We make tooling for sheet-metal shops and want to add a punch holder with its own spring unit, for the 3.5 inch (D) station of thick-turret punch presses.
Customers regrind punches often and lose press time each time they reset or change them.

1. Volume is 1,000 a year. We turn, mill, grind and heat treat, and buy castings, forgings, sheet work, springs, mouldings and standard hardware.
2. It slides in a 110 mm turret bore. The turret's key needs a keyway 10 mm wide and 2 mm deep from the bore wall, open at the bottom. The turret's lifters take a flange 133.5 mm across and 12 mm thick, its underside 72 mm above the guide's lower end.
3. Nothing may be wider than that flange. Height at rest is at most 165 mm.
4. Mass with punch is at most 10 kg. Setters lift it by a handle with an M14 x 2 thread, at the top centre.
5. It takes punch points up to 88.9 mm and comes with a 60 mm round punch and stripper plate. Shaped punches must stand at 0, 90 or 225 degrees to the turret key.
6. The rated cut is a 60 mm hole in 3 mm mild steel, about 200 kN. The ram gives 220 kN, at up to 300 hits a minute.
7. Sheet is mostly 3 mm, with smaller holes in 6 mm now and then. The whole cutting edge must pass at least 1 mm beyond the sheet. Between hits the punch stays inside the tool.
8. The tool must free its punch from the sheet by itself, at the rated cut too.
9. At least 7 mm of regrinding must be made up by hand, without tools or shims, in steps of 0.12 mm or finer. The setting must not slip or be overrun.
10. The stripper plate changes without tools, with at most 30 N on any finger.
11. Sideways play of the punch edge inside the tool stays under 0.1 mm either way.
12. It works among oil, scale and slivers, and is oiled from the top once a shift.

## Design

**What the stroke has to contain**

I start at the cutting edge. A flat punch face would cut its whole rim at once, so I give the 60 mm punch a rooftop bevel of 2 degrees. Its outer edge then enters 30 x tan 2° = 1.05 mm after the ridge. At rest the ridge sits 1.4 mm inside the stripper plate. A 3 mm sheet with 1 mm of overtravel needs 1.4 + 1.05 + 3 + 1 = 6.45 mm of stroke, and a 6 mm sheet needs 9.45 mm. I set the deepest working stroke at 11 mm.

Two forces matter, and I want them on separate paths. The 200 kN cut should run straight down the middle, from head to punch. The spring force should go through the outer guide to the stripper plate and sheet. The guide then never sees the cut.

**Springs around a column**

One big coil around the central column is the simplest idea. To match the force I end up with, it needs 1,344 N/mm. At 90 mm mean diameter and two working turns that takes 21 mm wire, and with two closed end turns it is about 84 mm long when solid. I have 42.5 mm. So I use twelve bought heavy-duty die springs on a 48.5 mm radius, each 44 mm free, 42.5 mm fitted and 112 N/mm. Preload is 12 x 112 x 1.5 = 2.02 kN, and at 11 mm of stroke the force is 12 x 112 x 12.5 = 16.8 kN.

Stripping sets that strength. It usually takes 5 to 15% of the cutting force, here at least 10 kN, and it starts at the bottom of the stroke. At 6.45 mm, for 3 mm sheet, these springs give 12 x 112 x 7.95 = 10.7 kN. Eight medium-duty springs 38 mm long would make the tool 7 mm lower, but they give only 4.0 kN there, or 2%.

The springs stand on a support ring on top of the guide and push up a 125 mm spring plate. The plate bears under the head, and the head is screwed to the driver, a 59.8 mm column. A 76 mm flange at the driver's foot catches under the support ring and ends the return. A headed pin inside each spring keeps it upright and lands on the support ring at 11.7 mm. That stop only protects the springs; the press must end its stroke earlier.

The head is 71 mm across. Made as wide as the spring plate it would add about 0.9 kg, which is more than I have in hand on mass with the largest punch. Four M4 screws of class 12.9 hold it to the driver. A punch stuck in the sheet can load them with all 16.8 kN, 4.2 kN each, so they are tightened to about 6 kN each and the joint stays closed.

**Making up the regrind**

Shims are ruled out by the brief. A plain thread with a clamp screw needs a tool. I put a 1 7/8-10 UNS thread between driver and holder, pitch 2.54 mm, and lock it by notches. The holder cannot turn, because its key runs in a slot of the guide. A lock sleeve reaches down into the holder with a square tang, so it cannot turn either. Its wheel, under the head, has 25 notches, and a sprung latch in the head drops into one of them. The setter pushes the side button and turns the whole spring unit. Each notch is 2.54 / 25 = 0.102 mm. Twenty notches would give 0.127 mm, which is too coarse.

The holder can go 0.5 mm up from the new-punch setting, until it meets the driver, and 8 mm down, where a dog-point screw in its neck meets the end of a slot in the tang. Two M5 screws in the guide's flange run in a groove of the support ring, so the unit turns without climbing.

At the longest setting 21.2 mm of full thread still engages, 8.3 turns. With about 199 mm² of flank a turn, 200 kN gives about 120 MPa. The driver's thinnest wall, 59.8 over 48.5 mm, has 961 mm² and sees 208 MPa. The holder's neck, 44 mm outside with the square cavity and the screw hole taken out, has about 1,080 mm² and sees 185 MPa. I choose 34CrNiMo6 for the driver, 42CrMo4 for the holder and shock-resisting S7 for the head.

**A plate that comes out by hand**

Screws in the stripper plate need a tool. A bayonet plate has to turn, and a square punch standing in its hole prevents that. So the plate snaps straight into a stripper ring with four spring clips. With the ring home, the guide's bore stands close behind the clips and they cannot open. Two sprung buttons latch the ring. Pressed together, they let four small springs push it out 5 mm, where two pins stop it. The clips are then free to spread, and the plate is pulled out by its finger groove. The ring's bore carries the guide's 89 mm bore on downward, so the punch flange stays guided after regrinding.

As the cut begins, about 41 mm of holder and punch flange are guided, with 0.03 mm of clearance. The edge is 35.6 mm below the flange, so it can move 0.015 + 0.03 x 35.6 / 41 = 0.04 mm either way. At the bottom of the stroke the flange is down in the ring, which has play of its own, and the edge can move about 0.06 mm.

**Oil in, dirt out**

Oil goes down the hollow lock sleeve, past the drawbolt's head and out through a radial hole to a groove on the holder's sliding face. A branch leads through the punch flange towards the point. An O-ring between sleeve and head keeps scale from falling into the lock from above. The side button's channel has no seal.

**Making and buying**

At 1,000 a year the round pieces are turned, from tube for the guide and the stripper ring, then milled, heat treated and ground where they fit closely. Slots therefore have round ends that a cutter can leave, and the threads run out into reliefs. The latch and the key are milled. The clips are laser cut and bent. The spring pins number 12,000 a year and are cold headed. I buy the die springs, screws, dowels, lock washer and O-ring; the small springs are coiled to my drawings.

**Putting it together**

The stripper ring gets its pin, clips, buttons and springs, and goes into the guide; the retaining pins are pressed in from outside. Support ring, springs, spring pins and plate go over the driver, and the lock sleeve goes into it. A press squeezes the springs while the head, with its latch, is screwed on from below. Punch and key go on the holder. The limit screw is started in the neck, the spring unit is screwed on, and the screw is run home at the longest setting, where its hole lies open. The whole then drops into the guide, the guide screws go in and the plate snaps home.

**Check against the brief**

- Volume: suits these processes. Not costed.
- Turret fit: met. The guide is 109.96 mm, with the keyway and flange as asked.
- Width and height: met, 133.5 mm and 155 mm.
- Mass: met as modelled. My sum of the pieces with the 60 mm punch and plate is 9.0 kg, and an 88.9 mm punch with its plate brings it to about 9.7 kg. That leaves 0.3 kg.
- Lifting thread: met, in the lock sleeve.
- Points to 88.9 mm: met, they pass the 89 mm bore. At that size the 200 kN rating limits mild steel to about 2 mm.
- Punch angles: met by three key slots.
- Rated cut: static strength is met, with 208 MPa in the driver and 185 MPa in the holder against yields of about 800 and 650 MPa, quenched and tempered. Fatigue at their thread roots and reliefs is still to be worked out. With the springs at their 11 mm force the ram needs 200 + 16.8 = 217 of its 220 kN. Life at 300 hits a minute is to be tested.
- Stroke: met, 9.45 mm needed of 11. A 6 mm sheet squeezes the springs 10.95 mm, beyond the 8.8 mm I estimate for long life, so frequent thick work wears them out early. I must get their life at that travel from the spring maker.
- Punch inside at rest: met, by 1.4 mm, at the right setting, but missed if the setter fails to wind the length back before fitting a longer punch. Nothing in the tool prevents that mistake, and up to 8 - 1.4 = 6.6 mm of punch then stands in the way of sheet and hands. The drawbolt must stay out of reach until the length is wound fully back; how is to be worked out, and it costs about three turns at each regrind. The model that follows has nothing yet that keeps the drawbolt out of reach.
- Stripping: not shown. At the stroke for 3 mm sheet the springs give 10.7 kN, 5.3% of the rated cut, where 5 to 15% is usual. That is near the low end, so I also rely on 0.25 degrees of back taper and on oil, and stripping is to be tested. At 15% it would take 30 kN; if the test shows more than 10.7 kN, the tool needs stiffer springs, within what the ram can give.
- Regrind: met, 8 mm in 0.102 mm steps. The latch's tooth blocks the wheel against slipping, and the driver and the limit screw stop any overrun. Forcing the unit hard against the limit screw loads its small point heavily, an estimated 0.7 of yield at 15 Nm.
- Plate change: the buttons meet it, at 11 to 20 N each. Pulling the plate off its clips, and pushing it home against about 31 N of springs, are to be tested.
- Edge play: met at the drawn clearances, about 0.06 mm, or 0.08 mm with the key's play on a shaped punch. The tolerances of these fits are still to be set so that the sum stays under 0.1 mm.
- Oil and dirt: oiling is provided for, but dirt isn't kept out yet. The side button's channel needs a seal and the sleeve's open top a plug; neither is in the model yet. Sealing is then to be tested.

**Open points**

Six things hold up the release:
- a way to keep the drawbolt out of reach until the length is wound fully back
- the stripping force, and stiffer springs if it needs them
- fatigue of driver and holder, life at 300 hits a minute, and spring life in 6 mm sheet
- the finger force to pull the stripper plate off and push it home
- the seal and the plug against dirt
- tolerances of the guiding fits

design.py (build123d, millimetres) builds the pieces and their assembly, and ends with product, the parts list, where each made piece names the folder of its shop programs. Its other words: bodies: what moves as one, the first standing still; joins: how the copies of a body hold; joints: a tree, each at 0 in the pose drawn; after: joints that move first; holds_by: the pair that keeps a setting, or hand, or load; stops: copies that meet at the end of a range; loops: pins that close a linkage; springs: their two ends; order: each copy with the way it comes from, and how far; show: about six seconds of the product at work; stands: false if it is held, hung or bolted down; mounted: what a wall, door or bench holds; comes_out: pulls right out; along: threaded on before the wire is fixed; bends: pressed aside as the other moves; part_of: the larger machine; yearly: how many are made in a year; spec: the ratings, loads, sizes and flows of such a product; tolerances: datums, sizes and fits that matter, by piece.

FILE: design.py
"""Punch holder with spring unit for the 3.5 inch (D) station of a turret punch press."""
from math import cos, radians, sin, sqrt, tan

from build123d import *


CLOSE, FIT, PLAY, EDGE = 0.03, 0.04, 0.2, 0.5  # fit that guides the punch, other ground fits, loose fit, broken edge
PRESS, DOWEL_PRESS = 0.02, {3: 0.008, 6: 0.012}  # oversize of ground pins, and of m6 dowels at most
PITCH = {3: 0.5, 4: 0.7, 5: 0.8, 12: 1.75, 14: 2}  # ISO metric coarse
CLEARANCE = {3: 3.4, 4: 4.5, 12: 13}
CAP_HEAD = {4: (7, 3), 5: (8.5, 4), 12: (18, 10)}  # ISO 4762: head, socket

# Guide; its angles count from the slot that holds the key
TURRET_BORE = 110  # D station
GUIDE_D, GUIDE_H, GUIDE_BORE = TURRET_BORE - FIT, 84, 89
FLANGE_D, FLANGE_T = 133.5, 12
LEAD_IN, LEAD_H = 0.4, 7
NEST_D, NEST_H = 104, 28  # room for the stripper ring
SKIRT_D, SKIRT_TOP = 93, 34  # room for its skirt
SOCKET_D, SOCKET_H = 107, 8.5  # room for the support ring
SLOT_W, SLOT_LOW, SLOT_HIGH = 10, 37, 66
SLOT_ANGLES = (0, -90, -225)
TURRET_KEY_AT, TURRET_KEY_R = SLOT_ANGLES[1], 53  # this slot runs out at the mouth as the keyway for the turret's key
KEY_ROOM_D, KEY_ROOM_R = 13, 49  # undercut that clears the key's corners at the slot's round end
ENTRY_W, ENTRY_R, ENTRY_CORNER = 11, 51.5, 3  # lets the key pass the flange
GUIDE_SCREW, GUIDE_SCREW_L, GUIDE_SCREW_ANGLES = 5, 10, (0, 180)
NOTCH_D, NOTCH_R, NOTCH_Z = 10, 61.5, 80.7
BUTTON_D, BUTTON_Z, BUTTON_ANGLES = 12.5, 19.5, (40, 220)
DISH_D, DISH_ANGLE = 18, 120
RETAINER_D, RETAINER_Z, RETAINER_ANGLES = 5, 16, (-22.5, 157.5)
RETAINER_L = 5.5

# Punch and stripper plate
PUNCH_D, PUNCH_H, PUNCH_FILLET, TIP_RECESS = 60, 43.6, 3, 1.4  # a new punch
SHEAR, BACK_TAPER = 2, 0.25  # degrees: rooftop bevel of the cutting face, flank relief that eases stripping
PUNCH_FLANGE_D, PUNCH_FLANGE_T = GUIDE_BORE - CLOSE, 8  # slides in the bore; takes a D station's points to 88.9
PUNCH_ROOT_D = PUNCH_D - 2 * (PUNCH_H - PUNCH_FLANGE_T) * tan(radians(BACK_TAPER))
SHANK_D, SHANK_H = 32, 6
PUNCH_PIN_D, PUNCH_PIN_L, PUNCH_PIN_R = 6, 16, 36
DRAWBOLT, DRAWBOLT_L, DRAWBOLT_TAP, WASHER_T = 12, 25, 19, 2.5
STRIPPER_D, STRIPPER_FACE_D, STRIPPER_T, STRIPPER_HOLE = 99, 96, 12, 60.5
STRIPPER_LEAD, STRIPPER_LEAD_H, STRIPPER_PROUD = 0.8, 1.2, 3
GRIP_D, GRIP_LOW, GRIP_HIGH = 93.5, 1.5, 5.5  # finger groove
INDEX_D, INDEX_L, INDEX_PROUD, INDEX_R, INDEX_AT = 3, 8, 3, 47.5, 70  # the ring's pin keys the plate, and keeps a reversed one off its seat
INDEX_HOLE_H, INDEX_W, INDEX_H = 6, INDEX_D + 0.1, INDEX_PROUD + EDGE
INDEX_ANGLES = [INDEX_AT - a for a in SLOT_ANGLES]  # a notch for each key slot

# Stripper ring, with heights from the guide's mouth
RING_RIM, RING_SEAT, RING_TOP = 4.5, STRIPPER_T - STRIPPER_PROUD, SKIRT_TOP - EDGE
RING_D, RING_SKIRT_D, EJECT = NEST_D - CLOSE, SKIRT_D - CLOSE, 5
EJECTOR_HOLE, EJECTOR_R, EJECTOR_L, EJECTOR_ANGLES = 4, 49, 16, (55, 145, 235, 325)
CUP_D, CUP_FLOOR, BUTTON_TRAVEL = 14, 45.4, 2
BUTTON_NOSE, BUTTON_H, BUTTON_DOME, BUTTON_BORE, BUTTON_BORE_H = 12.1, 5.9, 0.4, 9, 5
BUTTON_R, BUTTON_COLLAR_D = CUP_FLOOR + BUTTON_TRAVEL, CUP_D - FIT
BUTTON_COLLAR_H = sqrt(NEST_D**2 - BUTTON_COLLAR_D**2) / 2 - BUTTON_R
RETAINER_R = sqrt(GUIDE_D**2 - RETAINER_D**2) / 2 - RETAINER_L
RETAINER_SLOT_W, RETAINER_SLOT_Z, RETAINER_FLOOR = RETAINER_D + PLAY, RETAINER_Z - PLAY / 2, 49

# Clips
CLIP_T, CLIP_W, CLIP_H, CLIP_R, CLIP_ANGLES = 0.4, 8, 26, 49.7, (10, 100, 190, 280)
CLIP_BEND, CLIP_SLOPE, CLIP_RAMP, CLIP_TAIL = 1.6, 35, 1.3, 1.2
CLIP_TAIL_Z = 1.5  # inside the guide's mouth, whose bore keeps the clips shut
CLIP_PRELOAD = 0.25  # the seated plate spreads each clip so far, which brings its tail up to that bore
CLIP_SCREW, CLIP_SCREW_L, CLIP_SCREW_Z = 3, 5, 22
BAY_W, BAY_CORNER, BAY_TOP = 18, 4.5, CLIP_H + EDGE
CLIP_ARC = CLIP_BEND + CLIP_T / 2
SLOPE = radians(CLIP_SLOPE)
CLIP_KNEE = CLIP_TAIL_Z + CLIP_BEND + CLIP_T + 2 * CLIP_ARC * sin(SLOPE) + CLIP_RAMP * cos(SLOPE)
STRIPPER_EDGE = STRIPPER_PROUD + CLIP_KNEE - CLIP_BEND * tan(SLOPE / 2) - (CLIP_R + CLIP_PRELOAD - STRIPPER_D / 2) / tan(SLOPE)
STRIPPER_WAIST = STRIPPER_EDGE - (STRIPPER_D - STRIPPER_FACE_D) / 2 / tan(SLOPE)

# Holder and key
HOLDER_D, HOLDER_H, HOLDER_TOP = GUIDE_BORE - CLOSE, 37, 69
THREAD_D, THREAD_PITCH, THREAD_LEAD_IN = 47.625, 2.54, 1.8  # 1 7/8-10 UNS
RELIEF_W, NECK_RELIEF_W, NECK_RELIEF_D, DRIVER_RELIEF_D, RELIEF_FILLET = 5, 6, 44, 48.5, 1.5
REGRIND = 8
LIMIT_SCREW, LIMIT_SCREW_L, DOG_D, DOG_L = 5, 10, 3.5, 2.5  # ISO 4028; its point ends the adjustment at the regrind limit
LIMIT_Z, LIMIT_SLOT_W, LIMIT_FLOOR = HOLDER_H + NECK_RELIEF_W / 2, 4, 7.5  # it stands in the neck and runs in a slot of the lock sleeve
NECK_BORE, BOLT_SEAT, SHANK_SEAT_H = 20, 13, SHANK_H + EDGE
OIL_D, OIL_Z, OIL_GROOVE_W, OIL_GROOVE_D = 4, 22, 3, 88
OIL_AT, OIL_R, OIL_BRANCH_D = 45, 36, 3.5  # a branch leads down through the punch's flange to its point
KEYWAY_L, KEYWAY_H = 10, 9  # takes the punch pin
KEY_T, KEY_L, KEY_R, KEY_Z, KEY_SEAT_Z = 8, 22, 40.5, 11.5, 9.5
KEY_SCREW, KEY_SCREW_L, KEY_TAP, KEY_HOLES = 4, 10, 8, (7.5, 16.5)
KEY_BORE, KEY_BORE_H, KEY_LEAD = 8, 4.5, 0.8

# Spring unit
SUPPORT_D, SUPPORT_T, SUPPORT_WEB, SUPPORT_BEVEL = 125, 7.5, 6.5, 3
SPIGOT_H, SPIGOT_BORE, TRACK_D, TRACK_W = 8, 98.5, 101.8, 6  # the guide screws run in the track
PLATE_D, PLATE_T, PLATE_ROUND, PLATE_GAP = 125, 10, 1.2, 36.5
BOSS_D, BOSS_H, POCKET_D, POCKET_H = 74, 4, 20, 8
COLLAR_D, COLLAR_T = 18, 2  # each spring holds its pin by this collar
SPRINGS, SPRING_R, SPRING_START = 12, 48.5, 15
SPRING_OD, SPRING_ID, SPRING_WIRE, SPRING_TURNS = 19.2, 10.5, 3.2, 7  # ISO 10243 heavy, 20 mm hole
SPRING_L, SPRING_FREE, SPRING_RATE = PLATE_GAP + POCKET_H - COLLAR_T, 44, 112  # fitted, free, N/mm
STROKE, STROKE_STOP = 11, 11.7  # deepest working stroke; the pins land at the springs' greatest allowed travel
ROD_D, SPRING_PIN_L, SPRING_PIN_BEVEL = 10, 34.5, 1
SPRING_PIN_D, COLLAR_Z = ROD_D - PLAY, SPRING_L - STROKE_STOP
DRIVER_D, DRIVER_FLANGE_D, DRIVER_FLANGE_T = 60, 76, 5.5
DRIVER_H = DRIVER_FLANGE_T + SUPPORT_WEB + PLATE_GAP + PLATE_T
DRIVER_BORE_H = 33
REGISTER_D, LIP_H = 56, 2  # a lip under the head centres it on the driver
DRIVER_SHOULDER = DRIVER_H - LIP_H - 2 * EDGE
HEAD_D, HEAD_H, HEAD_RIM, HEAD_TOP_D = 71, 14, 12, 62
STRIKE_D, STRIKE_H = 45.5, 0.3
GLAND_D, GLAND_H, O_RING_CORD = 24.2, 3.9, 3.5
SEAL_LEAD, SEAL_LEAD_H = 0.3, 0.9  # lead-ins for the O-ring, in the gland and on the sleeve's stem
HEAD_SCREW, HEAD_SCREW_L, HEAD_TAP = 4, 20, 7.2
HEAD_SCREW_R, HEAD_SCREW_ANGLES = 18.5, (65, 115, 245, 295)
HEAD_SCREW_BORE, HEAD_SCREW_SEAT = 7.5, 44.5

# Length lock
STEM_D, SLEEVE_H, LIFT_THREAD, LIFT_TAP, LIFT_MOUTH = 18.5, 39, 14, 18, 15  # M14 lifting handle
HUB_D, HUB_H, WHEEL_D, WHEEL_T = 24, 21.5, 30, 3.8
WHEEL_ROOM_D, WHEEL_ROOM_H = WHEEL_D + EDGE, WHEEL_T + PLAY
CLICKS, CLICK_W, CLICK_R = 25, 2.1, 13.8  # 0.1 mm (0.004 inch) a click
TANG_W, TANG_H, TANG_CORNER, TANG_LEAD = 20, 42, 5.6, 1.8  # the square tang stands out of the driver, and enters the holder before the thread does
CAVITY_W, CAVITY_H, CAVITY_CORNER = TANG_W + PLAY, 41.5, TANG_CORNER + PLAY / 2
LATCH_W, LATCH_T, LATCH_TAIL, LATCH_FRONT, LATCH_FILLET, LATCH_TRAVEL = 24, 3, 18, 15.5, 6, 2
THUMB_W, THUMB_H, THUMB_R, THUMB_ROOM_R, THUMB_CORNER = 12, 6.5, 31, 25, 3.5
THUMB_TIP_R = HEAD_D / 2 + LATCH_TRAVEL + EDGE  # pushed home, the button still stands proud of the head
TOOTH_W, TOOTH_L, TOOTH_H, TOOTH_CORNER, TOOTH_ROOM = CLICK_W - PLAY, 4, 3, 0.3, 4
TOOTH_R, TOOTH_ROOM_R, EYE_W = 13.5, 18.5, 19
EYE_AT = (EYE_W - STEM_D + PLAY) / 2  # at rest the eye bears on the stem
CHANNEL_H, LATCH_SPRING_R = LATCH_T + PLAY, 27  # the spring lies behind the latch's tail
SPRING_ROOM_W, SPRING_ROOM_CORNER = 4.6, 1.1

# Small springs: wire, outside, active coils, free length, fitted length
LATCH_SPRING = (0.4, 3, 9, 12, LATCH_SPRING_R - LATCH_TAIL)
BUTTON_SPRING = (0.8, 8.5, 2, 9.5, BUTTON_TRAVEL + BUTTON_BORE_H)
EJECTOR_SPRING = (0.45, 3.6, 22, 29, EJECTOR_L)

# Places in the tool
KEY_AT = -107.5
LATCH_AT = KEY_AT + 180
GUIDE_Z = STRIPPER_PROUD
HOLDER_Z = TIP_RECESS + PUNCH_H
SUPPORT_Z = GUIDE_Z + GUIDE_H
SPRING_Z = SUPPORT_Z + SUPPORT_T
PLATE_Z = SPRING_Z + PLATE_GAP
HEAD_Z = PLATE_Z + PLATE_T
DRIVER_Z = HEAD_Z - DRIVER_H
SLEEVE_Z = HEAD_Z - WHEEL_ROOM_H - HUB_H
TRIM = DRIVER_Z - HOLDER_Z - HOLDER_H  # a new punch can be drawn in so far
LIMIT_LOW = HOLDER_Z + LIMIT_Z - REGRIND - SLEEVE_Z + (LIMIT_SLOT_W - DOG_D) / 2
LIMIT_HIGH = LIMIT_LOW + REGRIND + TRIM

UP = (Align.CENTER, Align.CENTER, Align.MIN)
OUTWARD = (Align.MIN, Align.CENTER)
CUT = Mode.SUBTRACT


def radial(angle, r, z):
    """A place at radius r whose z points away from the tool's axis."""
    return Rot(0, 0, angle) * Pos(r, 0, z) * Rot(0, 90, 0)


def polar(r, angles):
    return [(r * cos(radians(a)), r * sin(radians(a))) for a in angles]


def disc(d, low, high, mode=Mode.ADD):
    with Locations((0, 0, low)):
        Cylinder(d / 2, high - low, align=UP, mode=mode)


def rims(part, *circles):
    """The circular edges of those (diameter, height)."""
    return [e for e in part.edges().filter_by(GeomType.CIRCLE) for d, z in circles
            if abs(2 * e.radius - d) < 1e-3 and abs(e.arc_center.Z - z) < 1e-3]


def slot(start, end, width, mode=Mode.ADD):
    """A round-ended slot along x, from centre to centre."""
    with Locations(((start + end) / 2, 0)):
        SlotCenterToCenter(abs(end - start), width, mode=mode)


def tapped_hole(size, depth):
    """A blind thread, drilled two pitches deeper."""
    disc(size, -depth, 0, CUT)
    disc(size - PITCH[size], -depth - 2 * PITCH[size], 0, CUT)


def latch_outline(play=0, travel=0):
    """The latch's eye and stem or, with play and travel, its channel."""
    with BuildSketch() as outline:
        slot((LATCH_W + play) / 2 - LATCH_TAIL - travel, LATCH_FRONT - LATCH_W / 2 + play, LATCH_W + play)
        Rectangle(THUMB_TIP_R + 1, THUMB_W + play, align=OUTWARD)
        fillet(outline.vertices().group_by(Axis.X)[-2], LATCH_FILLET)
    return outline.sketch


def make_guide():
    under, foot = GUIDE_H - FLANGE_T, GUIDE_D - 2 * LEAD_IN
    with BuildPart() as guide:
        Cone(foot / 2, GUIDE_D / 2, LEAD_H, align=UP)
        disc(GUIDE_D, LEAD_H, under)
        disc(FLANGE_D, under, GUIDE_H)
        disc(GUIDE_BORE, 0, GUIDE_H, CUT)
        disc(SKIRT_D, 0, SKIRT_TOP, CUT)
        disc(NEST_D, 0, NEST_H, CUT)
        disc(SOCKET_D, GUIDE_H - SOCKET_H, GUIDE_H, CUT)
        fillet(rims(guide, (GUIDE_D, under), (NEST_D, NEST_H), (SKIRT_D, SKIRT_TOP), (SOCKET_D, GUIDE_H - SOCKET_H)), EDGE)
        chamfer(rims(guide, (FLANGE_D, under), (FLANGE_D, GUIDE_H), (NEST_D, 0), (SOCKET_D, GUIDE_H),
                     (SKIRT_D, NEST_H), (GUIDE_BORE, SKIRT_TOP), (GUIDE_BORE, GUIDE_H - SOCKET_H)), EDGE)
        with BuildSketch(*[radial(a, 0, 0) for a in SLOT_ANGLES]):
            slot(-SLOT_LOW, -SLOT_HIGH, SLOT_W)
        extrude(amount=GUIDE_D, mode=CUT)
        with BuildSketch(radial(TURRET_KEY_AT, TURRET_KEY_R, 0)):
            slot(SLOT_W, -SLOT_LOW, SLOT_W)
        extrude(amount=SLOT_W, mode=CUT)
        with Locations(*[radial(a, 0, SLOT_LOW) for a in SLOT_ANGLES]):
            disc(KEY_ROOM_D, 0, KEY_ROOM_R, CUT)
        with BuildSketch(*[Pos(0, 0, SLOT_HIGH) * Rot(0, 0, a) for a in SLOT_ANGLES]):
            RectangleRounded(ENTRY_R, ENTRY_W, ENTRY_CORNER, align=OUTWARD)
        extrude(amount=GUIDE_H, mode=CUT)
        with Locations(*[radial(a, NOTCH_R, NOTCH_Z) for a in GUIDE_SCREW_ANGLES]):
            disc(NOTCH_D, 0, FLANGE_T, CUT)
            Hole(GUIDE_SCREW / 2, GUIDE_SCREW_L)
        with Locations(*[radial(a, GUIDE_D / 2, BUTTON_Z) for a in BUTTON_ANGLES]):
            CounterSinkHole(BUTTON_D / 2, DISH_D / 2, BUTTON_H, DISH_ANGLE)
        with Locations(*[radial(a, GUIDE_D / 2, RETAINER_Z) for a in RETAINER_ANGLES]):
            Hole(RETAINER_D / 2, RETAINER_L)
    return guide.part


def make_stripper_ring():
    with BuildPart() as ring:
        disc(RING_D, RING_RIM, NEST_H)
        disc(RING_SKIRT_D, NEST_H, RING_TOP)
        disc(GUIDE_BORE, 0, RING_TOP, CUT)  # carries the guide's bore on down to the plate
        disc(STRIPPER_D, 0, RING_SEAT, CUT)
        chamfer(rims(ring, (RING_D, NEST_H), (RING_SKIRT_D, RING_TOP), (GUIDE_BORE, RING_TOP), (STRIPPER_D, RING_RIM)), EDGE)
        bays = [Rot(0, 0, a) * Pos(CLIP_R, 0) for a in CLIP_ANGLES]
        with BuildSketch(*bays):
            RectangleRounded(BAY_W, BAY_W, BAY_CORNER, align=OUTWARD)
        extrude(amount=BAY_TOP, mode=CUT)
        with Locations(*bays):
            Box(BAY_W, BAY_W, RING_SEAT, align=UP, mode=CUT)
        with Locations(*[radial(a, CLIP_R, CLIP_SCREW_Z) for a in CLIP_ANGLES]):
            Hole(CLIP_SCREW / 2, 2 * CLIP_SCREW_L)
        with Locations(*[radial(a, CUP_FLOOR, BUTTON_Z) for a in BUTTON_ANGLES]):
            disc(CUP_D, 0, CUP_D, CUT)
        with BuildSketch(*[radial(a, RETAINER_FLOOR, RETAINER_SLOT_Z) for a in RETAINER_ANGLES]):
            slot(0, -EJECT, RETAINER_SLOT_W)
        extrude(amount=RETAINER_L, mode=CUT)
        with Locations(*[radial(a, 0, RETAINER_SLOT_Z + EJECT) for a in RETAINER_ANGLES]):
            disc(RETAINER_SLOT_W, 0, RETAINER_FLOOR, CUT)  # for service, the pins are driven on through the ejected ring
        with Locations(*polar(INDEX_R, [INDEX_AT])):
            disc(INDEX_D, RING_SEAT, RING_SEAT + INDEX_HOLE_H, CUT)
        with Locations(*polar(EJECTOR_R, EJECTOR_ANGLES)):
            disc(EJECTOR_HOLE, NEST_H - EJECTOR_L, NEST_H, CUT)
    return ring.part


def make_release_button():
    nose = BUTTON_NOSE / 2
    with BuildPart() as button:
        with BuildSketch(Plane.XZ):
            with BuildLine():
                Polyline((0, BUTTON_H + BUTTON_DOME), (0, 0), (nose, 0), (nose, BUTTON_H))
                TangentArc((0, BUTTON_H + BUTTON_DOME), (nose, BUTTON_H), tangent=(1, 0))
            make_face()
        revolve(axis=Axis.Z)
        disc(BUTTON_COLLAR_D, 0, BUTTON_COLLAR_H)
        disc(BUTTON_BORE, 0, BUTTON_BORE_H, CUT)
    return button.part


def make_retaining_pin():
    with BuildPart() as pin:
        disc(RETAINER_D + PRESS, 0, RETAINER_L)
        chamfer(rims(pin, (RETAINER_D + PRESS, 0)), EDGE)
    return pin.part


def make_clip():
    with BuildPart() as clip:
        with BuildSketch(Plane.XZ):
            with BuildLine():
                leg = Line((CLIP_T / 2, CLIP_H), (CLIP_T / 2, CLIP_KNEE))
                knee = JernArc(leg @ 1, leg % 1, CLIP_ARC, -CLIP_SLOPE)
                ramp = Line(knee @ 1, knee @ 1 + (knee % 1) * CLIP_RAMP)
                nose = JernArc(ramp @ 1, ramp % 1, CLIP_ARC, CLIP_SLOPE + 90)
                Line(nose @ 1, nose @ 1 + (CLIP_TAIL, 0))
            trace(line_width=CLIP_T)
        extrude(amount=CLIP_W / 2, both=True)
        with Locations(radial(0, 0, CLIP_SCREW_Z)):
            Hole(CLEARANCE[CLIP_SCREW] / 2)
    return clip.part


def make_stripper_plate():
    hole, face, rim = STRIPPER_HOLE / 2, STRIPPER_FACE_D / 2, (STRIPPER_D - FIT) / 2
    with BuildPart() as plate:
        with BuildSketch(Plane.XZ):
            Polygon((hole, 0), (face, 0), (face, STRIPPER_WAIST), (rim, STRIPPER_EDGE),
                    (rim, STRIPPER_T - STRIPPER_LEAD_H), (rim - STRIPPER_LEAD, STRIPPER_T), (hole, STRIPPER_T), align=None)
        revolve(axis=Axis.Z)
        chamfer(rims(plate, (STRIPPER_FACE_D, 0), (STRIPPER_HOLE, STRIPPER_T)), EDGE)
        with BuildSketch(Plane.XY.offset(GRIP_LOW)):
            Circle(rim)
            Circle(GRIP_D / 2, mode=CUT)
        extrude(amount=GRIP_HIGH - GRIP_LOW, mode=CUT)
        with BuildSketch(*[Pos(0, 0, STRIPPER_T) * Rot(0, 0, a) for a in INDEX_ANGLES]):
            slot(INDEX_R - PLAY, STRIPPER_D, INDEX_W)
        extrude(amount=-INDEX_H, mode=CUT)
    return plate.part


def make_punch():
    under, top = PUNCH_H - PUNCH_FLANGE_T, PUNCH_H + SHANK_H
    with BuildPart() as punch:
        Cone(PUNCH_D / 2, PUNCH_ROOT_D / 2, under, align=UP)
        disc(PUNCH_FLANGE_D, under, PUNCH_H)
        disc(SHANK_D - FIT, PUNCH_H, top)
        for lean in (SHEAR, -SHEAR):
            split(bisect_by=Plane.XY.rotated((lean, 0, 0)))
        fillet(rims(punch, (PUNCH_ROOT_D, under)), PUNCH_FILLET)
        fillet(rims(punch, (SHANK_D - FIT, PUNCH_H)), EDGE)
        chamfer(rims(punch, (PUNCH_FLANGE_D, under), (PUNCH_FLANGE_D, PUNCH_H), (SHANK_D - FIT, top)), EDGE)
        with Locations((0, 0, top)):
            tapped_hole(DRAWBOLT, DRAWBOLT_TAP)
        with Locations((-PUNCH_PIN_R, 0, PUNCH_H)):
            CounterSinkHole(PUNCH_PIN_D / 2, PUNCH_PIN_D / 2 + EDGE, counter_sink_angle=90)
        with Locations(*polar(OIL_R, [OIL_AT])):
            Hole(OIL_D / 2)
    return punch.part


def make_holder():
    with BuildPart() as holder:
        disc(HOLDER_D, 0, OIL_Z - OIL_GROOVE_W / 2)
        disc(OIL_GROOVE_D, OIL_Z - OIL_GROOVE_W / 2, OIL_Z + OIL_GROOVE_W / 2)
        disc(HOLDER_D, OIL_Z + OIL_GROOVE_W / 2, HOLDER_H)
        disc(NECK_RELIEF_D, HOLDER_H, HOLDER_H + NECK_RELIEF_W)
        disc(THREAD_D, HOLDER_H + NECK_RELIEF_W, HOLDER_TOP)
        disc(SHANK_D, 0, SHANK_SEAT_H, CUT)
        disc(NECK_BORE, BOLT_SEAT, HOLDER_TOP, CUT)
        Hole(CLEARANCE[DRAWBOLT] / 2)
        chamfer(rims(holder, (HOLDER_D, 0), (HOLDER_D, HOLDER_H), (SHANK_D, 0)), EDGE)
        chamfer(rims(holder, (THREAD_D, HOLDER_TOP)), THREAD_LEAD_IN)
        with BuildSketch(Plane.XY.offset(HOLDER_TOP)):
            RectangleRounded(CAVITY_W, CAVITY_W, CAVITY_CORNER)
        extrude(amount=-CAVITY_H, mode=CUT)
        with BuildSketch(Pos(-PUNCH_PIN_R, 0)):
            SlotOverall(KEYWAY_L, PUNCH_PIN_D + FIT)
        extrude(amount=KEYWAY_H, mode=CUT)
        with BuildSketch(radial(0, KEY_R, 0)):
            slot(-KEY_SEAT_Z, -HOLDER_H - SLOT_W, SLOT_W)
        extrude(amount=KEY_T, mode=CUT)
        with Locations(*[radial(0, KEY_R, KEY_Z + z) for z in KEY_HOLES]):
            tapped_hole(KEY_SCREW, KEY_TAP)
        with Locations(radial(180, 0, LIMIT_Z)):
            disc(LIMIT_SCREW, 0, NECK_RELIEF_D / 2, CUT)
        with Locations(radial(OIL_AT, 0, OIL_Z)):
            disc(OIL_D, 0, HOLDER_D, CUT)
        with Locations(*polar(OIL_R, [OIL_AT])):
            disc(OIL_BRANCH_D, 0, OIL_Z, CUT)
    return holder.part


def make_key():
    with BuildPart() as key:
        Box(KEY_T, SLOT_W - FIT, KEY_L, align=(Align.MIN, Align.CENTER, Align.MIN))
        chamfer(key.edges().filter_by(Axis.X).group_by(Axis.Z)[0], KEY_LEAD)
        with Locations(*[radial(0, KEY_T, z) for z in KEY_HOLES]):
            CounterBoreHole(CLEARANCE[KEY_SCREW] / 2, KEY_BORE / 2, KEY_BORE_H)
    return key.part


def make_support_ring():
    with BuildPart() as ring:
        disc(SUPPORT_D, 0, SUPPORT_T)
        disc(TRACK_D, -TRACK_W, 0)
        disc(SOCKET_D - PLAY, -SPIGOT_H, -TRACK_W)
        disc(SPIGOT_BORE, -SPIGOT_H, SUPPORT_T - SUPPORT_WEB, CUT)
        Hole(DRIVER_D / 2)
        chamfer(rims(ring, (SUPPORT_D, 0)), SUPPORT_BEVEL)
        chamfer(rims(ring, (SUPPORT_D, SUPPORT_T), (SOCKET_D - PLAY, -SPIGOT_H), (DRIVER_D, SUPPORT_T - SUPPORT_WEB)), EDGE)
    return ring.part


def make_driver():
    with BuildPart() as driver:
        disc(DRIVER_FLANGE_D, 0, DRIVER_FLANGE_T)
        disc(DRIVER_D - PLAY, DRIVER_FLANGE_T, DRIVER_SHOULDER)
        disc(REGISTER_D - CLOSE, DRIVER_SHOULDER, DRIVER_H)
        disc(THREAD_D, 0, DRIVER_BORE_H, CUT)
        disc(DRIVER_RELIEF_D, DRIVER_BORE_H - RELIEF_W, DRIVER_BORE_H, CUT)
        disc(WHEEL_ROOM_D, DRIVER_H - WHEEL_ROOM_H, DRIVER_H, CUT)
        Hole(HUB_D / 2)
        fillet(rims(driver, (DRIVER_D - PLAY, DRIVER_FLANGE_T), (REGISTER_D - CLOSE, DRIVER_SHOULDER)), EDGE)
        fillet(rims(driver, (DRIVER_RELIEF_D, DRIVER_BORE_H)), RELIEF_FILLET)
        chamfer(rims(driver, (DRIVER_FLANGE_D, 0), (THREAD_D, 0), (REGISTER_D - CLOSE, DRIVER_H)), EDGE)
        with Locations(*polar(HEAD_SCREW_R, HEAD_SCREW_ANGLES)):
            Hole(CLEARANCE[HEAD_SCREW] / 2)
            disc(HEAD_SCREW_BORE, 0, HEAD_SCREW_SEAT, CUT)
        with BuildSketch(Plane.XY.offset(DRIVER_H)):
            slot(0, -TOOTH_ROOM_R, TOOTH_ROOM)
        extrude(amount=-WHEEL_ROOM_H, mode=CUT)
    return driver.part


def make_spring_plate():
    with BuildPart() as plate:
        disc(PLATE_D, 0, PLATE_T)
        disc(BOSS_D, -BOSS_H, 0)
        Hole(DRIVER_D / 2)
        fillet(rims(plate, (PLATE_D, PLATE_T), (BOSS_D, 0)), PLATE_ROUND)
        chamfer(rims(plate, (PLATE_D, 0), (DRIVER_D, -BOSS_H), (DRIVER_D, PLATE_T)), EDGE)
        with PolarLocations(SPRING_R, SPRINGS, SPRING_START):
            Hole(ROD_D / 2)
            disc(POCKET_D, 0, POCKET_H, CUT)
    return plate.part


def make_spring_pin():
    with BuildPart() as pin:
        disc(SPRING_PIN_D, 0, SPRING_PIN_L)
        disc(COLLAR_D, COLLAR_Z, COLLAR_Z + COLLAR_T)
        chamfer(rims(pin, (SPRING_PIN_D, 0), (SPRING_PIN_D, SPRING_PIN_L)), SPRING_PIN_BEVEL)
    return pin.part


def make_head():
    land = HEAD_H - STRIKE_H
    with BuildPart() as head:
        with BuildSketch(Plane.XZ):
            Polygon((0, 0), (HEAD_D / 2, 0), (HEAD_D / 2, HEAD_RIM), (HEAD_TOP_D / 2, land),
                    (STRIKE_D / 2 + STRIKE_H, land), (STRIKE_D / 2, HEAD_H), (0, HEAD_H), align=None)
        revolve(axis=Axis.Z)
        disc(DRIVER_D - PLAY, -LIP_H, 0)
        disc(REGISTER_D, -LIP_H, 0, CUT)
        chamfer(rims(head, (HEAD_D, 0)), EDGE)
        with Locations((0, 0, HEAD_H)):
            CounterBoreHole(STEM_D / 2, GLAND_D / 2, GLAND_H)
        with Locations((0, 0, HEAD_H - SEAL_LEAD_H)):
            Cone(GLAND_D / 2, GLAND_D / 2 + SEAL_LEAD, SEAL_LEAD_H, align=UP, mode=CUT)
        with BuildSketch():
            add(latch_outline(PLAY, LATCH_TRAVEL))
            with Locations((-LATCH_SPRING_R, 0)):
                RectangleRounded(LATCH_SPRING_R, SPRING_ROOM_W, SPRING_ROOM_CORNER, align=OUTWARD)
        extrude(amount=CHANNEL_H, both=True, mode=CUT)
        with BuildSketch(Pos(THUMB_ROOM_R, 0)):
            RectangleRounded(HEAD_D, THUMB_W + PLAY, THUMB_CORNER, align=OUTWARD)
        extrude(amount=THUMB_H + PLAY, mode=CUT)
        with Locations(*[Pos(x, y) * Rot(180, 0, 0) for x, y in polar(HEAD_SCREW_R, HEAD_SCREW_ANGLES)]):
            tapped_hole(HEAD_SCREW, HEAD_TAP)
    return head.part


def make_lock_sleeve():
    with BuildPart() as sleeve:
        disc(HUB_D - PLAY, -TANG_H, HUB_H)
        chamfer(rims(sleeve, (HUB_D - PLAY, -TANG_H)), TANG_LEAD)
        with BuildSketch(Plane.XY.offset(HUB_H)):
            Circle(WHEEL_D / 2)
            with PolarLocations(CLICK_R + CLICK_W / 2, CLICKS):
                SlotCenterToCenter(CLICK_W, CLICK_W, mode=CUT)
        extrude(amount=WHEEL_T)
        disc(STEM_D - PLAY, HUB_H, SLEEVE_H - SEAL_LEAD_H)
        with Locations((0, 0, SLEEVE_H - SEAL_LEAD_H)):
            Cone((STEM_D - PLAY) / 2, (STEM_D - PLAY) / 2 - SEAL_LEAD, SEAL_LEAD_H, align=UP)
        Hole((LIFT_THREAD - PITCH[LIFT_THREAD]) / 2)
        with Locations((0, 0, SLEEVE_H)):
            CounterSinkHole(LIFT_THREAD / 2, LIFT_MOUTH / 2, LIFT_TAP, 90)
        with BuildSketch():
            Circle(HUB_D)
            RectangleRounded(TANG_W, TANG_W, TANG_CORNER, mode=CUT)
        extrude(amount=-TANG_H, mode=CUT)
        with BuildSketch(radial(180, LIMIT_FLOOR, 0)):
            slot(-LIMIT_LOW, -LIMIT_HIGH, LIMIT_SLOT_W)
        extrude(amount=TANG_W, mode=CUT)
    return sleeve.part


def make_latch():
    with BuildPart() as latch:
        with BuildSketch():
            add(latch_outline())
            Circle(THUMB_TIP_R, mode=Mode.INTERSECT)
            slot(EYE_AT, LATCH_TRAVEL, EYE_W, CUT)
        extrude(amount=THUMB_H)
        with Locations((0, 0, LATCH_T)):
            Box(2 * THUMB_R, HEAD_D, THUMB_H, align=UP, mode=CUT)
        with BuildSketch(Pos(-TOOTH_R - TOOTH_L, 0)):
            RectangleRounded(TOOTH_L, TOOTH_W, TOOTH_CORNER, align=OUTWARD)
        extrude(amount=-TOOTH_H)
    return latch.part


def make_coil_spring(sizes):
    wire, outside, _, _, fitted = sizes
    with BuildPart() as spring:
        disc(outside, 0, fitted)
        Hole(outside / 2 - wire)
    return spring.part


def make_die_spring():
    r, closed = (SPRING_OD + SPRING_ID) / 4, SPRING_WIRE + PLAY
    pitches = [closed, *[(SPRING_L - 2 * closed) / SPRING_TURNS] * SPRING_TURNS, closed]
    with BuildPart() as spring:
        for turn, pitch in enumerate(pitches):
            z = sum(pitches[:turn])
            with BuildLine():
                coil = Helix(pitch, pitch, r, center=(0, 0, z))
            with BuildSketch(Plane.XZ), Locations((r, z)):
                RectangleRounded((SPRING_OD - SPRING_ID) / 2, SPRING_WIRE, EDGE)
            sweep(path=coil, is_frenet=True)
        disc(2 * SPRING_OD, 0, SPRING_L, Mode.INTERSECT)  # ground ends
    return spring.part


def make_cap_screw(size, length):
    head, socket = CAP_HEAD[size]
    with BuildPart() as screw:
        disc(size, -length, 0)
        disc(head, 0, size)
        chamfer(rims(screw, (head, size), (size, -length)), size / 10)
        with BuildSketch(Plane.XY.offset(size)):
            RegularPolygon(socket / 2, 6, major_radius=False)
        extrude(amount=-0.55 * size, mode=CUT)
    return screw.part


def make_clip_screw():
    head, height, socket = 5.7, 1.65, 2  # ISO 7380 M3
    with BuildPart() as screw:
        disc(CLIP_SCREW, -CLIP_SCREW_L, 0)
        disc(head, 0, height)
        fillet(rims(screw, (head, height)), height - PLAY)
        with BuildSketch(Plane.XY.offset(height)):
            RegularPolygon(socket / 2, 6, major_radius=False)
        extrude(amount=-socket / 2, mode=CUT)
    return screw.part


def make_limit_screw():
    socket = 2.5  # ISO 4028 M5
    with BuildPart() as screw:
        disc(DOG_D, 0, DOG_L)
        disc(LIMIT_SCREW, DOG_L, LIMIT_SCREW_L)
        with BuildSketch(Plane.XY.offset(LIMIT_SCREW_L)):
            RegularPolygon(socket / 2, 6, major_radius=False)
        extrude(amount=-socket, mode=CUT)
    return screw.part


def make_dowel(size, length):
    d = size + DOWEL_PRESS[size]
    with BuildPart() as dowel:
        disc(d, 0, length)
        fillet(rims(dowel, (d, 0), (d, length)), d / 8)
    return dowel.part


def make_washer():
    with BuildPart() as washer:
        disc(CAP_HEAD[DRAWBOLT][0], 0, WASHER_T)
        Hole((DRAWBOLT + PLAY) / 2)
    return washer.part


def make_o_ring():
    with BuildPart() as ring:
        Torus((STEM_D - EDGE + O_RING_CORD) / 2, O_RING_CORD / 2)
    return ring.part

GUIDE = Pos(0, 0, GUIDE_Z) * Rot(0, 0, KEY_AT)
HOLDER = Pos(0, 0, HOLDER_Z) * Rot(0, 0, KEY_AT)
DRIVER = Pos(0, 0, DRIVER_Z) * Rot(0, 0, LATCH_AT)
HEAD = Pos(0, 0, HEAD_Z) * Rot(0, 0, LATCH_AT)
SLEEVE = Pos(0, 0, SLEEVE_Z) * Rot(0, 0, KEY_AT)
SPRING_SEATS = [Pos(0, 0, SPRING_Z) * at for at in PolarLocations(SPRING_R, SPRINGS, SPRING_START)]
CUPS = [GUIDE * radial(a, CUP_FLOOR, BUTTON_Z) for a in BUTTON_ANGLES]
EJECTORS = [GUIDE * Pos(x, y, NEST_H - EJECTOR_L) for x, y in polar(EJECTOR_R, EJECTOR_ANGLES)]
LATCH_SEAT = HEAD * radial(0, -LATCH_SPRING_R, CHANNEL_H / 2)

if __name__ == "__main__":
    die_spring, spring_pin = make_die_spring(), make_spring_pin()
    guide_screw, key_screw = make_cap_screw(GUIDE_SCREW, GUIDE_SCREW_L), make_cap_screw(KEY_SCREW, KEY_SCREW_L)
    head_screw = make_cap_screw(HEAD_SCREW, HEAD_SCREW_L)
    assembly = Compound(children=[
        GUIDE * make_guide(),  # Guide-1
        *[GUIDE * radial(a, NOTCH_R, NOTCH_Z) * guide_screw for a in GUIDE_SCREW_ANGLES],  # Guide screw
        *[GUIDE * radial(a, RETAINER_R, RETAINER_Z) * make_retaining_pin() for a in RETAINER_ANGLES],  # Retaining pin
        GUIDE * make_stripper_ring(),  # Stripper ring-1
        GUIDE * Rot(0, 0, INDEX_AT) * Pos(INDEX_R, 0, RING_SEAT - INDEX_PROUD) * make_dowel(INDEX_D, INDEX_L),  # Stripper pin-1
        *[at * Pos(0, 0, BUTTON_TRAVEL) * make_release_button() for at in CUPS],  # Release button
        *[at * make_coil_spring(BUTTON_SPRING) for at in CUPS],  # Button spring
        *[at * make_coil_spring(EJECTOR_SPRING) for at in EJECTORS],  # Ejector spring
        *[GUIDE * Rot(0, 0, a) * Pos(CLIP_R, 0) * make_clip() for a in CLIP_ANGLES],  # Clip
        *[GUIDE * radial(a, CLIP_R + CLIP_T, CLIP_SCREW_Z) * make_clip_screw() for a in CLIP_ANGLES],  # Clip screw
        Rot(0, 0, KEY_AT) * make_stripper_plate(),  # Stripper plate-1
        HOLDER * make_holder(),  # Holder-1
        HOLDER * radial(180, LIMIT_FLOOR + PLAY, LIMIT_Z) * make_limit_screw(),  # Limit screw-1
        HOLDER * Pos(KEY_R, 0, KEY_Z) * make_key(),  # Key-1
        *[HOLDER * radial(0, KEY_R + KEY_T - KEY_BORE_H, KEY_Z + z) * key_screw for z in KEY_HOLES],  # Key screw
        HOLDER * Pos(0, 0, BOLT_SEAT) * make_washer(),  # Washer-1
        HOLDER * Pos(0, 0, BOLT_SEAT + WASHER_T) * make_cap_screw(DRAWBOLT, DRAWBOLT_L),  # Drawbolt-1
        HOLDER * Pos(0, 0, -PUNCH_H) * make_punch(),  # Punch-1
        HOLDER * Pos(-PUNCH_PIN_R, 0, -PUNCH_FLANGE_T) * make_dowel(PUNCH_PIN_D, PUNCH_PIN_L),  # Punch pin-1
        Pos(0, 0, SUPPORT_Z) * make_support_ring(),  # Support ring-1
        DRIVER * make_driver(),  # Driver-1
        *[at * die_spring for at in SPRING_SEATS],  # Die spring
        *[at * Pos(0, 0, STROKE_STOP) * spring_pin for at in SPRING_SEATS],  # Spring pin
        Pos(0, 0, PLATE_Z) * make_spring_plate(),  # Spring plate-1
        HEAD * make_head(),  # Head-1
        *[DRIVER * Pos(x, y, HEAD_SCREW_SEAT) * Rot(180, 0, 0) * head_screw for x, y in polar(HEAD_SCREW_R, HEAD_SCREW_ANGLES)],  # Head screw
        HEAD * Pos(0, 0, HEAD_H - GLAND_H + O_RING_CORD / 2) * make_o_ring(),  # O-ring-1
        SLEEVE * make_lock_sleeve(),  # Lock sleeve-1
        HEAD * make_latch(),  # Latch-1
        LATCH_SEAT * make_coil_spring(LATCH_SPRING),  # Latch spring-1
    ])


def copies(name, count):
    return [f"{name}-{n + 1}" for n in range(count)]


def point(place, along=0):
    return list((place * Pos(0, 0, along)).position)


def way(angle):
    return [cos(radians(angle)), sin(radians(angle)), 0]


def made(name, material, finish, **more):
    return {name: {"folder": name.lower().replace(" ", "_"), "material": material, "finish": finish, **more}}


def cap_screw(size, length):
    return {"bought": f"ISO4762 M{size}x{length}", "finish": "blackened steel"}


def dowel(size, length):
    return {"bought": f"hardened dowel pin {size} m6 x {length}, steel, ISO 8734", "material": "hardened steel, 60 HRC", "finish": "ground steel"}


def thread(male, low, high, d=THREAD_D, pitch=THREAD_PITCH):
    return [{"male": male, "d": d, "pitch": pitch, "from": [0, 0, low], "to": [0, 0, high]}]


def springs(name, seats, length, first, second):
    return [{"copy": copy, "from": [first, point(at)], "to": [second, point(at, length)]} for copy, at in zip(copies(name, len(seats)), seats)]


def put(names, side, travel, **more):
    return {"put": [names] if isinstance(names, str) else names, "from": side, "travel": travel, **more}


def put_around(name, angles, travel):
    return [put(copy, way(KEY_AT + a), travel) for copy, a in zip(copies(name, len(angles)), angles)]


ABOVE, BELOW = [0, 0, 1], [0, 0, -1]
SHORTEST, LONGEST = -360 * TRIM / THREAD_PITCH, 360 * REGRIND / THREAD_PITCH
RAM_FORCE, PUNCHING_FORCE = 220000, 200000
STRIPPING_FORCE = SPRINGS * SPRING_RATE * (SPRING_FREE - SPRING_L + STROKE)
BUTTONS_IN = {"release 1": BUTTON_TRAVEL, "release 2": BUTTON_TRAVEL}
INWARD = [way(KEY_AT + a + 180) for a in BUTTON_ANGLES]

product = {
    "name": "Turret punch holder with spring unit, 3.5 inch station",
    "yearly": 1000,
    "part_of": "turret punch press",
    "stands": False, "mounted": ["Guide-1"],  # the guide slides in the turret's bore, on lifter springs
    "pieces": {
        **made("Guide", "tool steel O1", "ground steel"),
        **made("Stripper ring", "alloy steel 42CrMo4", "blackened steel"),
        **made("Release button", "alloy steel 42CrMo4", "steel"),
        **made("Retaining pin", "alloy steel 42CrMo4", "blackened steel"),
        **made("Clip", "spring steel", "steel", flexible=True),
        **made("Stripper plate", "tool steel O1", "ground steel"),
        **made("Punch", "high-speed steel M2", "ground steel"),
        **made("Holder", "alloy steel 42CrMo4", "ground steel", threads=thread(True, HOLDER_H + NECK_RELIEF_W, HOLDER_TOP)),
        **made("Key", "tool steel D2", "hard chrome"),
        **made("Support ring", "alloy steel 42CrMo4", "blackened steel"),
        **made("Driver", "alloy steel 34CrNiMo6", "blackened steel", threads=thread(False, 0, DRIVER_BORE_H - RELIEF_W)),
        **made("Spring plate", "alloy steel 42CrMo4", "steel"),
        **made("Spring pin", "bolt steel 23MnB4", "steel"),
        **made("Head", "tool steel S7", "steel"),
        **made("Lock sleeve", "alloy steel 42CrMo4", "steel"),
        **made("Latch", "alloy steel 42CrMo4", "steel"),
        **made("Latch spring", "spring steel", "steel"),
        **made("Button spring", "spring steel", "steel"),
        **made("Ejector spring", "spring steel", "steel"),
        "Die spring": {"bought": f"die spring heavy duty, hole {POCKET_D}, rod {ROD_D}, {SPRING_FREE} long, {SPRING_RATE} N/mm",
                       "material": "spring steel", "finish": "#d8d6c4 paint", "grams": 44},
        "Punch pin": dowel(PUNCH_PIN_D, PUNCH_PIN_L),
        "Stripper pin": dowel(INDEX_D, INDEX_L),
        "Limit screw": {"bought": f"set screw with dog point M{LIMIT_SCREW} x {LIMIT_SCREW_L}, 45H, ISO 4028", "material": "hardened steel",
                        "finish": "blackened steel", "threads": thread(True, DOG_L, LIMIT_SCREW_L, LIMIT_SCREW, PITCH[LIMIT_SCREW])},
        "Guide screw": cap_screw(GUIDE_SCREW, GUIDE_SCREW_L),
        "Key screw": cap_screw(KEY_SCREW, KEY_SCREW_L),
        "Head screw": cap_screw(HEAD_SCREW, HEAD_SCREW_L),  # class 12.9, for they carry the stripping force
        "Drawbolt": cap_screw(DRAWBOLT, DRAWBOLT_L),
        "Clip screw": {"bought": f"ISO7380 M{CLIP_SCREW}x{CLIP_SCREW_L}"},
        "Washer": {"bought": "spring lock washer M12, DIN 7980, square section, 12.2 x 18 x 2.5", "material": "spring steel", "finish": "blackened steel"},
        "O-ring": {"bought": "ORING 18x3.5", "material": "rubber NBR"},
    },
    "bodies": {
        "guide": ["Guide-1"],
        "support": ["Support ring-1"],
        "driver": ["Driver-1", "Spring plate-1", "Head-1", "O-ring-1", "Latch spring-1",
                   *copies("Die spring", SPRINGS), *copies("Spring pin", SPRINGS), *copies("Head screw", 4)],
        "holder": ["Holder-1", "Limit screw-1", "Key-1", "Washer-1", "Drawbolt-1", "Punch-1", "Punch pin-1", *copies("Key screw", 2)],
        "sleeve": ["Lock sleeve-1"],
        "latch": ["Latch-1"],
        "ring": ["Stripper ring-1", "Stripper pin-1", *copies("Clip", 4), *copies("Clip screw", 4),
                 *copies("Button spring", 2), *copies("Ejector spring", 4)],
        "button 1": ["Release button-1"],
        "button 2": ["Release button-2"],
        "stripper": ["Stripper plate-1"],
    },
    "joins": [
        *[[pin, "Guide-1", "press"] for pin in copies("Retaining pin", 2)],
        ["Punch pin-1", "Punch-1", "press"],
        ["Stripper pin-1", "Stripper ring-1", "press"],
        ["O-ring-1", "Head-1", "press"],  # squeezed between the head and the sleeve's stem
        # Medium-strength thread locker
        *[[screw, "Head-1", "glue"] for screw in copies("Head screw", 4)],
        *[[screw, "Holder-1", "glue"] for screw in ("Limit screw-1", *copies("Key screw", 2))],
        *[[screw, "Guide-1", "glue"] for screw in copies("Guide screw", 2)],
        *[[screw, "Stripper ring-1", "glue"] for screw in copies("Clip screw", 4)],
    ],
    "joints": [
        {"name": "length", "type": "hinge", "on": "guide", "moves": "support", "at": [0, 0, SUPPORT_Z], "axis": ABOVE,
         "range": [SHORTEST, LONGEST], "after": {"side button": LATCH_TRAVEL}, "holds_by": ["Latch-1", "Lock sleeve-1"]},
        # The driver is round in the support ring; the springs' friction turns ring, plate and driver as one
        {"name": "stroke", "type": "slide", "on": "support", "moves": "driver", "at": [0, 0, SPRING_Z], "axis": BELOW, "range": [0, STROKE_STOP]},
        # These two turn only as far as the length is set
        {"name": "thread", "type": "screw", "on": "driver", "moves": "holder", "at": [0, 0, SPRING_Z], "axis": BELOW, "pitch": THREAD_PITCH},
        {"name": "clicks", "type": "hinge", "on": "driver", "moves": "sleeve", "at": point(SLEEVE, HUB_H), "axis": BELOW},
        {"name": "side button", "type": "slide", "on": "driver", "moves": "latch", "at": point(HEAD), "axis": way(LATCH_AT + 180), "range": [0, LATCH_TRAVEL]},
        {"name": "eject", "type": "slide", "on": "guide", "moves": "ring", "at": point(GUIDE, BUTTON_Z), "axis": BELOW, "range": [0, EJECT],
         "after": BUTTONS_IN, "holds_by": ["Release button-1", "Guide-1"]},
        *[{"name": f"release {n}", "type": "slide", "on": "ring", "moves": f"button {n}", "at": point(at), "axis": axis, "range": [0, BUTTON_TRAVEL]}
          for n, at, axis in zip((1, 2), CUPS, INWARD)],
        {"name": "change", "type": "slide", "on": "ring", "moves": "stripper", "at": [0, 0, STRIPPER_T], "axis": BELOW, "range": [0, 2 * STRIPPER_T],
         "after": {**BUTTONS_IN, "eject": EJECT}, "comes_out": True, "holds_by": ["Clip-1", "Stripper plate-1"]},
    ],
    "loops": [  # the key in its slot and the tang in its cavity slide on flats, not as pins
        {"between": ["guide", "holder"], "type": "slot", "at": point(HOLDER * Pos(GUIDE_BORE / 2, 0), KEY_Z + KEY_HOLES[0]), "axis": way(KEY_AT), "along": ABOVE},
        {"between": ["holder", "sleeve"], "type": "slot", "at": point(HOLDER * Pos(TANG_W / 2, 0), HOLDER_TOP - REGRIND), "axis": way(KEY_AT), "along": ABOVE},
    ],
    "stops": [
        {"joint": "length", "at": SHORTEST, "between": ["Holder-1", "Driver-1"]},
        {"joint": "length", "at": LONGEST, "between": ["Limit screw-1", "Lock sleeve-1"]},
        {"joint": "stroke", "at": 0, "between": ["Driver-1", "Support ring-1"]},
        # The press ends each stroke short of this stop, which only keeps the springs from closing solid
        {"joint": "stroke", "at": STROKE_STOP, "between": ["Spring pin-1", "Support ring-1"]},
        {"joint": "side button", "at": 0, "between": ["Latch-1", "Lock sleeve-1"]},
        {"joint": "side button", "at": LATCH_TRAVEL, "between": ["Latch-1", "Head-1"]},
        {"joint": "eject", "at": 0, "between": ["Stripper ring-1", "Guide-1"]},
        {"joint": "eject", "at": EJECT, "between": ["Stripper ring-1", "Retaining pin-1"]},
        *[{"joint": f"release {n}", "at": at, "between": [f"Release button-{n}", other]}
          for n in (1, 2) for at, other in ((0, "Guide-1"), (BUTTON_TRAVEL, "Stripper ring-1"))],
        {"joint": "change", "at": 0, "between": ["Stripper plate-1", "Stripper ring-1"]},
    ],
    "bends": [[clip, "Stripper plate-1"] for clip in copies("Clip", 4)],
    "springs": [
        *springs("Die spring", SPRING_SEATS, SPRING_L, "support", "driver"),
        *springs("Ejector spring", EJECTORS, EJECTOR_L, "ring", "guide"),
        *springs("Latch spring", [LATCH_SEAT], LATCH_SPRING[-1], "driver", "latch"),
        *[{"copy": f"Button spring-{n}", "from": ["ring", point(at)], "to": [f"button {n}", point(at, BUTTON_SPRING[-1])]} for n, at in zip((1, 2), CUPS)],
    ],
    "order": [
        {"put": ["Stripper ring-1"]},
        put("Stripper pin-1", BELOW, 15),
        *put_around("Clip", CLIP_ANGLES, 10),
        *put_around("Clip screw", CLIP_ANGLES, 10),
        *put_around("Button spring", BUTTON_ANGLES, 12),
        *put_around("Release button", BUTTON_ANGLES, 12),
        put(copies("Ejector spring", 4), ABOVE, 30),
        put("Guide-1", ABOVE, 45, aside={f"Release button-{n}": [BUTTON_TRAVEL * v for v in axis] for n, axis in zip((1, 2), INWARD)}),
        *put_around("Retaining pin", RETAINER_ANGLES, 15),
        {"group": "head", "steps": [{"put": ["Head-1"]}, put("Latch-1", BELOW, 15), put("Latch spring-1", BELOW, 15)]},
        {"group": "spring unit", "steps": [
            {"put": ["Driver-1"]},
            put("Support ring-1", ABOVE, 67),
            put(copies("Die spring", SPRINGS), ABOVE, 52),
            put(copies("Spring pin", SPRINGS), ABOVE, 35),
            put("Spring plate-1", ABOVE, 20),
            put("Lock sleeve-1", ABOVE, 72),
            put("@head", ABOVE, 25),  # with its button pushed, while a press squeezes the springs
            put(copies("Head screw", 4), BELOW, 77),
            put("O-ring-1", ABOVE, 10)]},
        {"group": "punch", "steps": [{"put": ["Punch-1"]}, put("Punch pin-1", ABOVE, 25)]},
        {"group": "holder", "steps": [
            {"put": ["Holder-1"]},
            put("Key-1", way(KEY_AT), 10),
            put(copies("Key screw", 2), way(KEY_AT), 20),
            put("@punch", BELOW, 20),
            put("Washer-1", ABOVE, 60),
            put("Drawbolt-1", ABOVE, 80),
            put("@spring unit", ABOVE, 45),  # tang first, then screwed on with the button pushed
            put("Limit screw-1", way(KEY_AT + 180), 60)]},  # started beforehand, and run home at the longest setting, where its hole lies open
        put("@holder", ABOVE, 95),
        *put_around("Guide screw", GUIDE_SCREW_ANGLES, 20),
        put("Stripper plate-1", BELOW, 15),  # it snaps into the ejected ring and pushes that home
    ],
    "show": [
        *[{"move": {"stroke": depth}, "seconds": 0.5} for depth in (STROKE, 0, STROKE, 0)],
        {"move": {"side button": LATCH_TRAVEL}, "seconds": 0.3},
        {"move": {"length": 10 * 360 / CLICKS}, "seconds": 1.2},
        {"move": {"side button": 0}, "seconds": 0.3},
        *[{"move": {"stroke": depth}, "seconds": 0.5} for depth in (STROKE, 0)],
        {"move": BUTTONS_IN, "seconds": 0.3},
        {"move": {"eject": EJECT}, "seconds": 0.3},
        {"move": {"change": 2 * STRIPPER_T}, "seconds": 0.8},
    ],
    "tolerances": {  # the holes of the m6 dowels are ground to size or under, so that the thinnest dowel is still tight
        "Punch": {"features": [{"at": [-PUNCH_PIN_R, 0, PUNCH_H - PUNCH_FLANGE_T / 2], "size": [-0.009, 0]}]},
        "Stripper ring": {"features": [{"at": [*polar(INDEX_R, [INDEX_AT])[0], RING_SEAT + INDEX_HOLE_H / 2], "size": [-0.008, 0]}]},
    },
    "spec": {
        "size": [FLANGE_D, FLANGE_D, HEAD_Z + HEAD_H], "grams": 9000,
        "mates": [["Lock sleeve-1", "M14"], ["Guide-1", "turret station D bore"]],
        # The press's hydraulic ram drives the stroke.
        "work": [{"drive": "stroke", "by": "fluid", "out": "stroke", "travel": STROKE, "newtons": PUNCHING_FORCE, "rated": RAM_FORCE}],
        # Ram and sheet load head and punch at once, through the thread; the guide bears only the springs' force
        "loads": [{"on": "Head-1", "newtons": PUNCHING_FORCE, "way": BELOW, "at": point(HEAD, HEAD_H)},
                  {"joint": "thread", "newtons": PUNCHING_FORCE},
                  {"on": "Punch-1", "newtons": PUNCHING_FORCE, "way": ABOVE, "at": point(HOLDER, -PUNCH_H)},
                  {"on": "Stripper plate-1", "newtons": STRIPPING_FORCE, "way": ABOVE}],
    },
}
